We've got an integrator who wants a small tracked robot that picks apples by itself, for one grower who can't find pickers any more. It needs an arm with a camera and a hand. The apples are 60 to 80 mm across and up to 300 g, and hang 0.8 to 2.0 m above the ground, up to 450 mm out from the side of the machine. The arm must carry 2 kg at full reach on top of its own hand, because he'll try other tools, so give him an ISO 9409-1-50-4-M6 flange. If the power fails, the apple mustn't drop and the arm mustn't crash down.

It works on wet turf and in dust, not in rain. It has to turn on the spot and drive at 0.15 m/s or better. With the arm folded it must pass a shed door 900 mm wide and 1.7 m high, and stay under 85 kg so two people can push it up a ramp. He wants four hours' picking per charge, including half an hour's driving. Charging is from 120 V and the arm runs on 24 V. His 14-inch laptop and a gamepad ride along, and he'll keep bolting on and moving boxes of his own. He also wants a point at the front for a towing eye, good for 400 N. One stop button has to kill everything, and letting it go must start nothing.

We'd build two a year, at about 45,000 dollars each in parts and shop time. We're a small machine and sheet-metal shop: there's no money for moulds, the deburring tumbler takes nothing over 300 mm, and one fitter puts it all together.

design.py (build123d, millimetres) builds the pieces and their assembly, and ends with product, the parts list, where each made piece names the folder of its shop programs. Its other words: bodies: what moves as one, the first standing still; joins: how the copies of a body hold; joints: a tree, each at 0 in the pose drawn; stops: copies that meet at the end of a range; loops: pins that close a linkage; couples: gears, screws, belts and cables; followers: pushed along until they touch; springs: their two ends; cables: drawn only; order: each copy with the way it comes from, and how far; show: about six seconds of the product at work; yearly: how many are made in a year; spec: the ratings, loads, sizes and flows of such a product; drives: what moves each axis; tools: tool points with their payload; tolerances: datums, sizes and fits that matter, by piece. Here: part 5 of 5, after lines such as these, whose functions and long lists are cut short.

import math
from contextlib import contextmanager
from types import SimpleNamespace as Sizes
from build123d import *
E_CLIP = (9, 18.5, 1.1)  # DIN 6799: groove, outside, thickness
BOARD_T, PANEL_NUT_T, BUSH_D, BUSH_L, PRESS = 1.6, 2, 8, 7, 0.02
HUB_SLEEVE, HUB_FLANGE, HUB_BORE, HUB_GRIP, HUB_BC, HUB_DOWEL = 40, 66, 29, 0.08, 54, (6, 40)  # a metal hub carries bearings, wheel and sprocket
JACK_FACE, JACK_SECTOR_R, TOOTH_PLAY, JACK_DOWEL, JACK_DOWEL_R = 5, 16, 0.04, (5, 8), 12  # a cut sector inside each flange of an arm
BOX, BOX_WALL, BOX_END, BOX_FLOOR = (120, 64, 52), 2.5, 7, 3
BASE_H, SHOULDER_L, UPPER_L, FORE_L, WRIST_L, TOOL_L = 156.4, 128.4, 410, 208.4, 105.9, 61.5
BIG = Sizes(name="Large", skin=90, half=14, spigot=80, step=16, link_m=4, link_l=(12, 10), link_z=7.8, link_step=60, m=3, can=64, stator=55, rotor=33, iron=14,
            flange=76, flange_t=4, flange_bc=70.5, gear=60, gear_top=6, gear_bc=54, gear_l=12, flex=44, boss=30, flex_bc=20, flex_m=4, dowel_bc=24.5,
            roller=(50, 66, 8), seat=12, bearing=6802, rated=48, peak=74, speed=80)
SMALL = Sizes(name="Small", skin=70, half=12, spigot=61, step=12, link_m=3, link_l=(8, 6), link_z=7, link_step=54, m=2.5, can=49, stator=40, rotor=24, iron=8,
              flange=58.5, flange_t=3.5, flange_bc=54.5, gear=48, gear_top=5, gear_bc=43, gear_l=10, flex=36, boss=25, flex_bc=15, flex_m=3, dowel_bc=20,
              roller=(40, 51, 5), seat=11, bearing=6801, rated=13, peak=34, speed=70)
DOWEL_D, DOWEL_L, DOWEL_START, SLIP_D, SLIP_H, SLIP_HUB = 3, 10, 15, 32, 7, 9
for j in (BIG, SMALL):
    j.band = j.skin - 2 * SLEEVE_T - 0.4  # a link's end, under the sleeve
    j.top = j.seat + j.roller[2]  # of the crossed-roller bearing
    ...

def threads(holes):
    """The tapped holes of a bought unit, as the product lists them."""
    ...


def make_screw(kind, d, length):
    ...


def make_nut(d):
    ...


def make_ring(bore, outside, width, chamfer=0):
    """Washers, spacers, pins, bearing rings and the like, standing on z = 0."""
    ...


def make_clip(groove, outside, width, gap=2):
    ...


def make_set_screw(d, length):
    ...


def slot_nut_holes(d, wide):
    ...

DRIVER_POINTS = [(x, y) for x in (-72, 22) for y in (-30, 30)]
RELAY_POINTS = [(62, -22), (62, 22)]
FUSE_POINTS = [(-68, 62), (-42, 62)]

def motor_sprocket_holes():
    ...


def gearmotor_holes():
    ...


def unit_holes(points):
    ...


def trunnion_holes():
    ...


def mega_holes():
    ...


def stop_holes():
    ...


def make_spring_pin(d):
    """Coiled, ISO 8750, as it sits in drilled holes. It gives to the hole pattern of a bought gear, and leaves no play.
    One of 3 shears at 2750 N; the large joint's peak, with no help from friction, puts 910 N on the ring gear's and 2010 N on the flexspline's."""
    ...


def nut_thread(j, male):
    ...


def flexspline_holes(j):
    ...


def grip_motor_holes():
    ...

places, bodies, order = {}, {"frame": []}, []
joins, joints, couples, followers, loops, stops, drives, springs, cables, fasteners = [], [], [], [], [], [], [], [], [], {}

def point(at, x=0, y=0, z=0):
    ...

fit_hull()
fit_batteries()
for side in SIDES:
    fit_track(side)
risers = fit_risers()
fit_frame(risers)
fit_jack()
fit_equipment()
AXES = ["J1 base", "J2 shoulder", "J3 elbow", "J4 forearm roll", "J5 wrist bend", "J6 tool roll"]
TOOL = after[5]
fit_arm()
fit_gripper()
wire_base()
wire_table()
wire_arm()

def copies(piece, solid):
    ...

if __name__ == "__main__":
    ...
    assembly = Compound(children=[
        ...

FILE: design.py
        *copies("Cap screw M2.5x6", make_screw("Cap", 2.5, 6)),  # Cap screw M2.5x6
        *copies("Cap screw M2.5x8", make_screw("Cap", 2.5, 8)),  # Cap screw M2.5x8
        *copies("Cap screw M3x12", make_screw("Cap", 3, 12)),  # Cap screw M3x12
        *copies("Cap screw M3x16", make_screw("Cap", 3, 16)),  # Cap screw M3x16
        *copies("Cap screw M3x30", make_screw("Cap", 3, 30)),  # Cap screw M3x30
        *copies("Cap screw M3x8", make_screw("Cap", 3, 8)),  # Cap screw M3x8
        *copies("Cap screw M4x16", make_screw("Cap", 4, 16)),  # Cap screw M4x16
        *copies("Cap screw M5x35", make_screw("Cap", 5, 35)),  # Cap screw M5x35
        *copies("Cap screw M5x40", make_screw("Cap", 5, 40)),  # Cap screw M5x40
        *copies("Cap screw M5x80", make_screw("Cap", 5, 80)),  # Cap screw M5x80
        *copies("Cap screw M6x20", make_screw("Cap", 6, 20)),  # Cap screw M6x20
        *copies("Cap screw M6x25", make_screw("Cap", 6, 25)),  # Cap screw M6x25
        *copies("Flange dowel", make_ring(0, 6, 14, 0.4)),  # Flange dowel
        *copies("Spring pin 3x10", make_spring_pin(BIG.m)),  # Spring pin 3x10
        *copies("Spring pin 2.5x10", make_spring_pin(SMALL.m)),  # Spring pin 2.5x10
        *copies("Crank dowel", make_ring(0, DOWEL_D, 12, 0.3)),  # Crank dowel
        *copies("Wheel dowel", make_ring(0, *HUB_DOWEL, 0.6)),  # Wheel dowel
        *copies("Sector dowel", make_ring(0, *JACK_DOWEL, 0.5)),  # Sector dowel
        *copies("Large dowel", make_ring(0, BIG.m, DOWEL_L, 0.3)),  # Large dowel
        *copies("Small dowel", make_ring(0, SMALL.m, DOWEL_L, 0.25)),  # Small dowel
        *copies("Head pin", make_ring(0, 5, 24, 0.4)),  # Head pin
        *copies("Hex screw M5x20", make_screw("Hex", 5, 20)),  # Hex screw M5x20
        *copies("Hex screw M6x110", make_screw("Hex", 6, 110)),  # Hex screw M6x110
        *copies("Hex screw M6x16", make_screw("Hex", 6, 16)),  # Hex screw M6x16
        *copies("Hex screw M6x50", make_screw("Hex", 6, 50)),  # Hex screw M6x50
        *copies("Hex screw M8x12", make_screw("Hex", 8, 12)),  # Hex screw M8x12
        *copies("Hex screw M8x20", make_screw("Hex", 8, 20)),  # Hex screw M8x20
        *copies("Hex screw M8x30", make_screw("Hex", 8, 30)),  # Hex screw M8x30
        *copies("Nut M5", make_nut(5)),  # Nut M5
        *copies("Nut M6", make_nut(6)),  # Nut M6
        *copies("Nut M8", make_nut(8)),  # Nut M8
        *copies("Pin 4x26", make_ring(0, 4, 26, 0.4)),  # Pin 4x26
        *copies("Pin 4x30", make_ring(0, 4, 30, 0.4)),  # Pin 4x30
        *copies("Pin 4x40", make_ring(0, 4, 40, 0.4)),  # Pin 4x40
        *copies("Roller clip", make_clip(*E_CLIP, 7.6)),  # Roller clip
        *copies("Pivot clip", make_clip(*E_CLIP, 7.6)),  # Pivot clip
        *copies("Set screw M4x4", make_set_screw(4, 4)),  # Set screw M4x4
        *copies("Sunk screw M3x10", make_screw("Sunk", 3, 10)),  # Sunk screw M3x10
        *copies("Sunk screw M3x6", make_screw("Sunk", 3, 6)),  # Sunk screw M3x6
        *copies("Sunk screw M3x8", make_screw("Sunk", 3, 8)),  # Sunk screw M3x8
        *copies("Sunk screw M4x10", make_screw("Sunk", 4, 10)),  # Sunk screw M4x10
        *copies("Sunk screw M4x12", make_screw("Sunk", 4, 12)),  # Sunk screw M4x12
        *copies("Sunk screw M5x20", make_screw("Sunk", 5, 20)),  # Sunk screw M5x20
        *copies("Sunk screw M6x16", make_screw("Sunk", 6, 16)),  # Sunk screw M6x16
        *copies("Sunk screw M8x20", make_screw("Sunk", 8, 20)),  # Sunk screw M8x20
        *copies("Washer M5", make_ring(5.3, 10, 1)),  # Washer M5
        *copies("Washer M8", make_ring(8.4, 16, 1.6)),  # Washer M8
    ])


def made(folder, material, finish, **more):
    return {"folder": folder, "material": material, "finish": finish, **more}


def bought(name, finish, grams, **more):
    return {"bought": name, "finish": finish, "grams": grams, **more}


product = {
    "name": "Tracked apple harvesting robot",
    "yearly": 2,
    # The arm's motors, reducers, slip rings and encoders, and the gripper's motor, are made to order: their sizes are near a catalogue's
    "pieces": {
        "Hull tub": made("hull_tub", "aluminium 5052-H32", "aluminium"),
        "Hull side": made("hull_side", "aluminium 5052-H32", "aluminium"),
        "Track bracket": made("track_bracket", "aluminium 5052-H32", "aluminium"),
        "Side plate": made("side_plate", "aluminium 5052-H32", "aluminium"),
        "Side rib": made("side_rib", "aluminium 5052-H32", "aluminium"),
        "Battery strap": made("battery_strap", "aluminium 5052-H32", "aluminium"),
        "Sign": made("sign", "aluminium 5052-H32", "white paint"),
        "Table brace": made("table_brace", "aluminium 5052-H32", "aluminium"),
        "Tension lug": made("tension_lug", "aluminium 6061-T6", "aluminium"),
        "Axle block": made("axle_block", "aluminium 6061-T6", "aluminium"),
        "Axle spacer": made("axle_spacer", "aluminium 6061-T6", "aluminium"),
        "Bearing spacer": made("bearing_spacer", "aluminium 6061-T6", "aluminium"),
        "Hitch plate": made("hitch_plate", "aluminium 6061-T6", "aluminium"),
        "Jack deck": made("jack_deck", "aluminium 5052-H32", "aluminium"),
        "Arm block": made("arm_block", "aluminium 6061-T6", "aluminium"),
        "Control box": made("control_box", "aluminium 6061-T6", "#9a9da0 paint"),
        "Box floor": made("box_floor", "aluminium 6061-T6", "aluminium"),
        "Arm plate": made("arm_plate", "aluminium 6061-T6", "#85878a paint"),
        "Axle": made("axle", "stainless steel 303", "stainless steel"),
        "Roller pin": made("roller_pin", "stainless steel 303", "stainless steel"),
        "Wheel": made("wheel", "PA6", "black plastic"),
        "Wheel hub": made("wheel_hub", "aluminium 6061-T6", "aluminium"),
        "Roller": made("roller", "acetal (POM)", "black plastic"),
        "Track": bought("cleated rubber track 100 x 1990, cord-reinforced, 48 drive lugs a side", "#2a2c2e rubber", 2300, material="rubber"),
        "Chain": bought("roller chain ANSI 35, 48 links", "blackened steel", 150),
        "Wheel sprocket": bought("plate sprocket ANSI 35, 32 teeth, 40 bore, six holes on a 54 circle", "blackened steel", 200),
        "Motor sprocket": bought("sprocket ANSI 35, 10 teeth, 12 bore with keyway", "blackened steel", 32, threads=threads(motor_sprocket_holes())),

        "Gearmotor": bought("geared DC motor 52 mm, 24 V 3.5 A, 53:1, 67 rpm, 7.6 N m rated, 19 N m peak, with encoder", "zinc steel", 1550, threads=threads(gearmotor_holes())),
        "Gearmotor shaft": bought("geared DC motor 52 mm, 24 V 3.5 A, 53:1, 67 rpm, 7.6 N m rated, 19 N m peak, with encoder", "steel", 35),
        "Battery": bought("sealed lead-acid battery 12 V 9 Ah", "#7d8590 plastic", 2600),
        "Motor controller": bought("sealed two-channel DC motor controller 24 V 2 x 20 A, IP67, RS-232, encoder inputs", "black plastic", 250, threads=threads(unit_holes(DRIVER_POINTS))),
        "Contactor": bought("sealed DC contactor 24 V 50 A, IP67, with two auxiliary make contacts and a 2 A fuse for its coil", "black plastic", 180, threads=threads(unit_holes(RELAY_POINTS))),
        "Fuse holder": bought("sealed holder, IP67, with a 25 A 32 V blade fuse", "black plastic", 30, threads=threads(unit_holes(FUSE_POINTS))),
        "Stand-off": bought("aluminium spacer 4.3 x 10 x 15", "aluminium", 2.6),
        "Charging socket": bought("capped charging socket 24 V 5 A, M12 x 1 bush", "black plastic", 10, threads=[{"male": True, "d": 12, "pitch": 1, "from": [0, 0, 0], "to": [0, 0, -10]}]),
        "Main switch": bought("main switch 24 V 30 A, M12 x 1 bush", "black plastic", 25, threads=[{"male": True, "d": 12, "pitch": 1, "from": [0, 0, 0], "to": [0, 0, -10]}]),
        "Panel nut": bought("panel nut M12 x 1", "chrome", 1.3, threads=[{"male": False, "d": 12, "pitch": 1, "from": [0, 0, 0], "to": [0, 0, PANEL_NUT_T]}]),
        "Cable bush": bought("rubber grommet 5 x 8 x 7", "black rubber", 0.2, material="rubber"),
        "Post": made("post", "aluminium 6063-T6", "anodised aluminium"),
        "Table post": made("table_post", "aluminium 6063-T6", "anodised aluminium"),
        "Long rail": made("long_rail", "aluminium 6063-T6", "anodised aluminium"),
        "Cross rail": made("cross_rail", "aluminium 6063-T6", "anodised aluminium"),
        "Floor rail": made("floor_rail", "aluminium 6063-T6", "anodised aluminium"),
        "Table bearer": made("table_bearer", "aluminium 6063-T6", "anodised aluminium"),
        "Riser": made("riser", "aluminium 6063-T6", "anodised aluminium"),
        "Cross riser": made("cross_riser", "aluminium 6063-T6", "anodised aluminium"),
        "Hitch": made("hitch", "aluminium 6063-T6", "anodised aluminium"),
        "Corner bracket": bought("die-cast corner bracket 28 x 28 for 20 mm T-slot bar", "aluminium", 12),
        "Slot nut M5": bought("slot nut M5 for 6 mm slots", "zinc steel", 2, threads=threads(slot_nut_holes(5, False))),
        "Wide slot nut M5": bought("slot nut M5 for 8 mm slots", "zinc steel", 13, threads=threads(slot_nut_holes(5, True))),
        "Wide slot nut M8": bought("slot nut M8 for 8 mm slots", "zinc steel", 11, threads=threads(slot_nut_holes(8, True))),
        "Table": made("table", "plywood", "pine"),
        "Table washer": bought("thick washer 5.3 x 16 x 2.5", "zinc steel", 3),
        "Jack plate": made("jack_plate", "mild steel S235", "black paint"),
        "Jack foot": made("jack_foot", "mild steel S235", "black paint"),
        "Jack saddle": made("jack_saddle", "mild steel S235", "black paint"),
        "Leg strip": made("leg_strip", "mild steel S235", "black paint"),
        "Strut strip": made("strut_strip", "mild steel S235", "black paint"),
        "Jack leg": made("jack_leg", "structural steel S355", "black paint"),
        "Jack strut": made("jack_strut", "structural steel S355", "black paint"),
        "Leg tube": made("leg_tube", "aluminium 6061-T6", "aluminium"),
        "Strut tube": made("strut_tube", "aluminium 6061-T6", "aluminium"),
        "Jack sector": made("jack_sector", "alloy steel 42CrMo4", "blackened steel"),
        "Leg pin": made("leg_pin", "stainless steel 303", "stainless steel"),
        "Strut pin": made("strut_pin", "stainless steel 303", "stainless steel"),
        "Thrust block": made("thrust_block", "mild steel S235", "blackened steel"),
        "Screw head": made("screw_head", "free-cutting steel 11SMnPb30", "brass"),
        "Lead screw": bought("lead screw Tr 16 x 4 x 765 with trunnion nut", "blackened steel", 950),
        "Jack nut": bought("lead screw Tr 16 x 4 x 765 with trunnion nut", "blackened steel", 170, threads=threads(trunnion_holes())),
        "Thrust bearing": bought("thrust ball bearing 51103, 17 x 30 x 9", "brass", 22),
        "Clamp collar": bought("split clamp collar 16 x 34 x 13", "blackened steel", 65),
        "Shoulder screw": bought("shoulder screw 12 x 6, M8", "blackened steel", 16, threads=[{"male": True, "d": 8, "pitch": 1.25, "from": [0, 0, 0], "to": [0, 0, -10]}]),
        "Power station": bought("portable power station 540 Wh, 120 V 500 W", "#1b1b1d plastic", 6000),
        "Station lamp": bought("portable power station 540 Wh, 120 V 500 W", "white plastic", 20),
        "Station strap": bought("webbing strap 25 mm", "black plastic", 40, material="fabric"),
        "Laptop strap": bought("hook-and-loop strap 10 x 750", "black plastic", 8, material="fabric"),
        "Gamepad strap": bought("hook-and-loop strap 10 x 350", "black plastic", 3, material="fabric"),
        "Mains adapter": bought("mains adapter 120 V to 24 V 12.5 A, double-insulated, fused", "black plastic", 900),
        "Cable clamp": bought("twin cable clamp for 5 mm cables", "black plastic", 4),
        "Laptop base": bought("laptop, 14 inch", "#7c8496 plastic", 1000),
        "Laptop screen": bought("laptop, 14 inch", "#55565a plastic", 380),
        "Gamepad": bought("wireless gamepad", "#202226 plastic", 280),
        "Tape roll": bought("roll of masking tape 24 mm", "#efe2b0 plastic", 80, prop=True),
        "Serial adapter": bought("RS-232 adapter, 9 to 15 pins", "#6d7078 plastic", 40),
        "Stop base": bought("emergency stop station for the arm, latching, 2 NC 24 V 16 A", "black plastic", 90, threads=threads(stop_holes())),
        "Stop lid": bought("emergency stop station for the arm, latching, 2 NC 24 V 16 A", "#f5c400 plastic", 50),
        "Stop button": bought("emergency stop station for the arm, latching, 2 NC 24 V 16 A", "#d8232a plastic", 30),
        "Track start box": bought("control station for the tracks, 24 V 3 A: start button 1 NO", "#2e333a plastic", 170, threads=threads(stop_holes())),
        "Track start button": bought("control station for the tracks, 24 V 3 A: start button 1 NO", "#1d8a3c plastic", 20),
        "Microcontroller board": bought("Mega 2560 microcontroller board 5 V on its carrier", "#1c5aa0 plastic", 55, threads=threads(mega_holes())),
        "USB host board": bought("USB host shield 5 V", "#1c5aa0 plastic", 25),
        "USB plug": bought("USB-B plug of the laptop's lead", "black plastic", 8),
        "Ethernet adapter": bought("USB Ethernet adapter 5 V, on its lead", "#3a3b3f plastic", 10),
        "Bluetooth adapter": bought("USB Bluetooth adapter 5 V", "black plastic", 4),
        "Serial converter": bought("TTL to RS-232 converter 5 V", "#1c5aa0 plastic", 12),
        "Mode switch": bought("toggle switch, changeover, 5 V, M6 x 0.75 bush", "chrome", 5, threads=[{"male": True, "d": 6, "pitch": 0.75, "from": [0, 0, 4], "to": [0, 0, -BOX_END]}]),
        "Switch nut": bought("panel nut M6 x 0.75", "chrome", 0.6, threads=[{"male": False, "d": 6, "pitch": 0.75, "from": [0, 0, 0], "to": [0, 0, PANEL_NUT_T]}]),
        "Arm foot": made("arm_foot", "aluminium 6061-T6", "#17181a anodised"),
        "Base shell": made("base_shell", "aluminium 6061-T6", "#f2f2f0 paint"),
        "Connector box": made("connector_box", "PA12", "#1f3c9c paint"),
        "Power socket": bought("M12 L-coded socket with plug, 24 V 16 A", "chrome", 25, threads=[{"male": True, "d": 12, "pitch": 1, "from": [0, 0, 0], "to": [0, 0, -10]}]),
        "Ethernet socket": bought("M12 D-coded Ethernet socket with plug", "chrome", 25, threads=[{"male": True, "d": 12, "pitch": 1, "from": [0, 0, 0], "to": [0, 0, -10]}]),
        "Power button": bought("push button 12 mm, 24 V", "chrome", 8, threads=[{"male": True, "d": 12, "pitch": 1, "from": [0, 0, 0], "to": [0, 0, -10]}]),
        "Shoulder link": made("shoulder_link", "aluminium A356", "#f2f2f0 paint"),
        "Upper arm": made("upper_arm", "aluminium A356", "#f2f2f0 paint"),
        "Forearm": made("forearm", "aluminium A356", "#f2f2f0 paint"),
        "Wrist link": made("wrist_link", "aluminium A356", "#f2f2f0 paint"),
        "Controller board": made("controller_board", "FR4", "green plastic"),
        "Drive board": made("drive_board", "FR4", "green plastic"),
        "Rear board": made("rear_board", "FR4", "green plastic"),
        "Wrist board": made("wrist_board", "FR4", "green plastic"),
        "Large motor shell": made("large_motor_shell", "aluminium 6061-T6", "aluminium"),
        "Large motor cap": made("large_motor_cap", "aluminium 6061-T6", "aluminium"),
        "Large rotor shaft": made("large_rotor_shaft", "stainless steel 303", "stainless steel"),
        "Large gauge support": made("large_gauge_support", "aluminium 7075-T6", "aluminium", threads=nut_thread(BIG, True)),
        "Large output ring": made("large_output_ring", "aluminium 6061-T6", "aluminium"),
        "Large output lid": made("large_output_lid", "aluminium 6061-T6", "aluminium"),
        "Large wire tube": made("large_wire_tube", "stainless steel 304", "stainless steel"),
        "Large sleeve": made("large_sleeve", "PA12", "#ecebe6 plastic", flexible=True),
        "Large stator": bought("frameless brushless motor 55 x 20, 24 V 8 A peak, 0.69 N m rated, 1.05 N m peak, with thermistor", "copper", 195),
        "Large rotor": bought("frameless brushless motor 55 x 20, 24 V 8 A peak, 0.69 N m rated, 1.05 N m peak, with thermistor", "blackened steel", 68),
        "Large ring gear": bought("strain wave reducer set, 60 across, high-torque series, 100:1, 51 N m mean torque allowed", "steel", 68),
        "Large flexspline": bought("strain wave reducer set, 60 across, high-torque series, 100:1, 51 N m mean torque allowed", "steel", 40, threads=threads(flexspline_holes(BIG))),
        "Large wave generator": bought("strain wave reducer set, 60 across, high-torque series, 100:1, 51 N m mean torque allowed", "steel", 55),
        "Large roller inner ring": bought("sealed crossed-roller bearing 50 x 66 x 8", "steel", 40),
        "Large roller outer ring": bought("sealed crossed-roller bearing 50 x 66 x 8", "steel", 42),
        "Large ring nut": made("large_ring_nut", "stainless steel 303", "stainless steel", threads=nut_thread(BIG, False)),
        "Large gauge band": bought("flexible circuit with four strain gauges, for a 62 wall", "#c98a2b plastic", 2),
        "Large tail sleeve": bought("silicone sleeve 1.5 x 2, 16 long", "white rubber", 0.03, material="silicone"),
        "Large encoder ring": bought("absolute magnetic encoder scale, 51 mm", "blackened steel", 3),
        "Large encoder magnet": bought("incremental encoder magnet ring 14 x 20", "blackened steel", 2),
        "Small motor shell": made("small_motor_shell", "aluminium 6061-T6", "aluminium"),
        "Small motor cap": made("small_motor_cap", "aluminium 6061-T6", "aluminium"),
        "Small rotor shaft": made("small_rotor_shaft", "stainless steel 303", "stainless steel"),
        "Small gauge support": made("small_gauge_support", "aluminium 7075-T6", "aluminium", threads=nut_thread(SMALL, True)),
        "Small output ring": made("small_output_ring", "aluminium 6061-T6", "aluminium"),
        "Small output lid": made("small_output_lid", "aluminium 6061-T6", "aluminium"),
        "Small wire tube": made("small_wire_tube", "stainless steel 304", "stainless steel"),
        "Small sleeve": made("small_sleeve", "PA12", "#ecebe6 plastic", flexible=True),
        "Small stator": bought("frameless brushless motor 40 x 14, 24 V 4 A peak, 0.19 N m rated, 0.5 N m peak, with thermistor", "copper", 65),
        "Small rotor": bought("frameless brushless motor 40 x 14, 24 V 4 A peak, 0.19 N m rated, 0.5 N m peak, with thermistor", "blackened steel", 20),
        "Small ring gear": bought("strain wave reducer set, 48 across, 100:1, 13 N m rated", "steel", 35),
        "Small flexspline": bought("strain wave reducer set, 48 across, 100:1, 13 N m rated", "steel", 26, threads=threads(flexspline_holes(SMALL))),
        "Small wave generator": bought("strain wave reducer set, 48 across, 100:1, 13 N m rated", "steel", 32),
        "Small roller inner ring": bought("sealed crossed-roller bearing 40 x 51 x 5", "steel", 15),
        "Small roller outer ring": bought("sealed crossed-roller bearing 40 x 51 x 5", "steel", 14),
        "Small ring nut": made("small_ring_nut", "stainless steel 303", "stainless steel", threads=nut_thread(SMALL, False)),
        "Small gauge band": bought("flexible circuit with four strain gauges, for a 50 wall", "#c98a2b plastic", 2),
        "Small tail sleeve": bought("silicone sleeve 1.5 x 2, 12 long", "white rubber", 0.03, material="silicone"),
        "Small encoder ring": bought("absolute magnetic encoder scale, 43 mm", "blackened steel", 3),
        "Small encoder magnet": bought("incremental encoder magnet ring 11 x 20", "blackened steel", 2),
        "Encoder head": bought("absolute magnetic encoder read head 3.3 V 60 mA, SSI", "black plastic", 0.15),
        "Motor encoder sensor": bought("incremental magnetic encoder sensor 3.3 V", "black plastic", 0.02),
        "Slip ring body": bought("pancake slip ring 32 x 7, two tracks for 24 V 15 A and four for signals, with leads", "black plastic", 18),
        "Slip ring rotor": bought("pancake slip ring 32 x 7, two tracks for 24 V 15 A and four for signals, with leads", "brass", 1.5),
        "Lead sleeve": bought("silicone sleeve 3 x 4", "white rubber", 0.05, material="silicone"),
        "Spring pin 3x10": bought("coiled spring pin ISO 8750 3 x 10", "steel", 0.35, material="spring steel"),
        "Spring pin 2.5x10": bought("coiled spring pin ISO 8750 2.5 x 10", "steel", 0.25, material="spring steel"),
        "Shaft seal": bought("lip seal 6 x 9 x 2, NBR", "black rubber", 0.15, material="rubber NBR"),
        "Board spacer": bought("nylon spacer 2.7 x 5 x 3", "white plastic", 0.1),
        "Key spacer": bought("nylon spacer 2.7 x 5 x 2", "white plastic", 0.05),
        "Tube key": made("tube_key", "stainless steel 304", "stainless steel"),
        "Thermal pad": made("thermal_pad", "silicone", "#8f9499 rubber"),
        "Tool interface": made("tool_interface", "aluminium 6061-T6", "#f2f2f0 paint"),
        "Camera pod": made("camera_pod", "PA12", "#f2f2f0 paint"),
        "Camera window": made("camera_window", "acrylic", "#101014 plastic"),
        "Lens glass": bought("cover glass 5.9 x 1.5", "clear", 0.1, material="glass"),
        "Wrist button": bought("push button 9 mm, 3.3 V", "#c9cacc plastic", 1),
        "Depth camera": bought("stereo depth camera module with infrared projector, 480 x 270, 72 degrees, 3.3 V", "black plastic", 12),
        "Colour camera": bought("colour camera module 1920 x 1080, 65 degrees, 3.3 V", "black plastic", 2),
        "Gripper coupling": made("gripper_coupling", "aluminium 6061-T6", "#17181a anodised"),
        "Gripper housing": made("gripper_housing", "aluminium 6061-T6", "#17181a anodised"),
        "Palm": made("palm", "aluminium 6061-T6", "#17181a anodised"),
        "Palm pad": made("palm_pad", "silicone", "#c9cacc rubber"),
        "Wiper": made("wiper", "felt", "#222224 felt"),
        "Outer link": made("outer_link", "aluminium 6061-T6", "#17181a anodised"),
        "Inner link": made("inner_link", "aluminium 6061-T6", "#17181a anodised"),
        "Fingertip": made("fingertip", "aluminium 6061-T6", "#17181a anodised"),
        "Bearing cap": made("bearing_cap", "alloy steel 42CrMo4", "blackened steel"),
        "Crank": made("crank", "aluminium 7075-T6", "#17181a anodised"),
        "Right-hand sector": made("right_hand_sector", "phosphor bronze", "bronze"),
        "Left-hand sector": made("left_hand_sector", "phosphor bronze", "bronze"),
        "Motor mount": made("motor_mount", "aluminium 6061-T6", "aluminium"),
        "Worm shaft": made("worm_shaft", "case-hardening steel 16MnCr5", "steel"),
        "Worm gear": made("worm_gear", "brass C360", "brass"),
        "Pinion": made("pinion", "brass C360", "brass"),
        "Pad": made("pad", "PA12", "#141416 plastic"),
        "Gripper motor": bought("flat brushless motor 22 x 15 with 35:1 planetary gearhead 22 x 25, 24 V 4 A peak, 285 rpm, 0.47 N m rated, 2.25 N m peak, with Hall sensors", "steel", 75, threads=threads(grip_motor_holes())),
        "Gripper motor shaft": bought("flat brushless motor 22 x 15 with 35:1 planetary gearhead 22 x 25, 24 V 4 A peak, 285 rpm, 0.47 N m rated, 2.25 N m peak, with Hall sensors", "steel", 5),
        "Finger spring": bought("left-hand torsion spring 1.2 x 9.8, 7.4 coils, one axial and one tangential leg, wound 93 degrees tighter than free", "steel", 2, flexible=True, material="spring steel"),
        "Bearing 6002 outer ring": {"bought": "BEARING 6002"},
        "Bearing 6002 inner ring": {"bought": "BEARING 6002"},
        "Bearing 6802 outer ring": {"bought": "BEARING 6802"},
        "Bearing 6802 inner ring": {"bought": "BEARING 6802"},
        "Bearing 6801 outer ring": {"bought": "BEARING 6801"},
        "Bearing 6801 inner ring": {"bought": "BEARING 6801"},
        "Bearing 625 outer ring": {"bought": "BEARING 625"},
        "Bearing 625 inner ring": {"bought": "BEARING 625"},
        **{piece: {"bought": standard} for piece, standard in fasteners.items()},
    },
    "bodies": bodies,
    "joins": joins,
    "joints": joints,
    "couples": couples,
    "followers": followers,
    "loops": loops,
    "stops": stops,
    "springs": springs,
    "drives": drives,
    # Supply rails
    # 24 V, 25 A, tracks: two 12 V batteries in series, with the fuse in their link > main switch > contactor > motor controller (2 x 20 A) >
    #   each gearmotor (3.5 A rated, limited to 9 A) by a two-core lead, its encoder by a four-core one. The stop on the table also opens the
    #   contactor's coil, which holds itself by an auxiliary contact: a stop that is released starts nothing, and only the start button pulls it in again.
    #   A second auxiliary contact tells the microcontroller, which sends no drive command until the gamepad's sticks have been at rest.
    #   The charging socket lies across the batteries. The hull carries no current.
    # 120 V, 4 A: power station, with its own cell protection and overload trip > double-insulated mains adapter.
    # 24 V, 12.5 A, arm: mains adapter > arm stop > base socket > controller board (10 A fuse, soft start, relay) > harness > the first drive board > leads
    #   through the hollow shaft > slip ring (15 A) > rear board > harness > the next drive board, and so on to the wrist board and the gripper's.
    #   Each harness and latching plug has three contacts of 4.5 A a pole, 13.5 A: more than the adapter can give. A motor's 8 A peak flows in its
    #   own leads and a plug of another pitch, three contacts a phase, 9 A; from the rail it takes 2 A holding its peak torque and 5 A lifting its rated one at full speed, and the controller keeps
    #   the sum under 10 A. Each drive board reads its motor's encoder and thermistor and the strain gauges; each rear board's controller reads
    #   the output encoder and puts it on the RS-485 bus, which is terminated at the controller and at the wrist.
    #   The power button makes the controller pull the relay in with no voltage on its contact; a transistor then charges the rail at 1 A.
    #   When the arm stop is pressed, the supply fails, or a joint reports its driver's fault or falls silent, the relay drops and closes the
    #   joints' rail through 0.34 ohm: the motors, as generators, let the arm sink at about 20 degrees a second, as it has no friction brakes.
    #   In work, the controller's chopper turns what the motors give back (60 W at most) to heat in two resistors. The links cool the motors.
    # 3.3 V, 2 A: wrist board > both cameras by their flat cables, and the wrist buttons.
    # 5 V, 0.5 A: laptop USB > microcontroller board > USB host board, mode switch, serial converter > serial adapter > motor controller.
    # Ethernet: laptop > base socket > the switch on the controller board > the controller, and by a pair of its own (100BASE-T1) through
    #   every joint to the wrist board's video processor.
    # Sheathed cables, a pole's or a phase's cores and a harness's pairs are drawn as one strand, and most plugs are left off
    "cables": cables,
    "order": order,
    # The actuators' dowel holes are reamed through both pieces at assembly
    "tolerances": {"together": [[f"{j.name} {a}", f"{j.name} {b}"] for j in (BIG, SMALL) for a, b in (("motor shell", "gauge support"), ("output ring", "output lid"))]},
    "tools": [{"on": "Tool interface-1", "at": point(TOOL, 0, 0, TOOL_L), "payload_kg": 2}],
    "show": [
        {"move": {"left track": 180, "right track": 180}, "seconds": 1.5, "steady": True},
        {"move": {"jack": 1800, "J1 base": -20}, "seconds": 1.2},  # up to the fruit
        {"move": {"J2 shoulder": 28, "J3 elbow": -57, "J5 wrist bend": 29}, "seconds": 1.2},  # reach
        {"move": {"gripper": 420}, "seconds": 0.5},
        {"move": {"J6 tool roll": 180}, "seconds": 1},  # twist the apple off
        {"move": {"J2 shoulder": 0, "J3 elbow": -25, "J4 forearm roll": 35, "J5 wrist bend": 10}, "seconds": 1},  # pull back
        {"move": {"J1 base": 80, "J2 shoulder": 20, "J3 elbow": -35, "J4 forearm roll": 0, "J5 wrist bend": 100, "J6 tool roll": 0}, "seconds": 1.4},
        {"move": {"gripper": 0}, "seconds": 0.4},
        {"move": {**{axis: 0 for axis in AXES}, "jack": 0}, "seconds": 1.3},
    ],
    "spec": {
        "grams": 65000,
        "volts": 24,
        "mates": [["Tool interface-1", "PCD 50"]],
    },
}
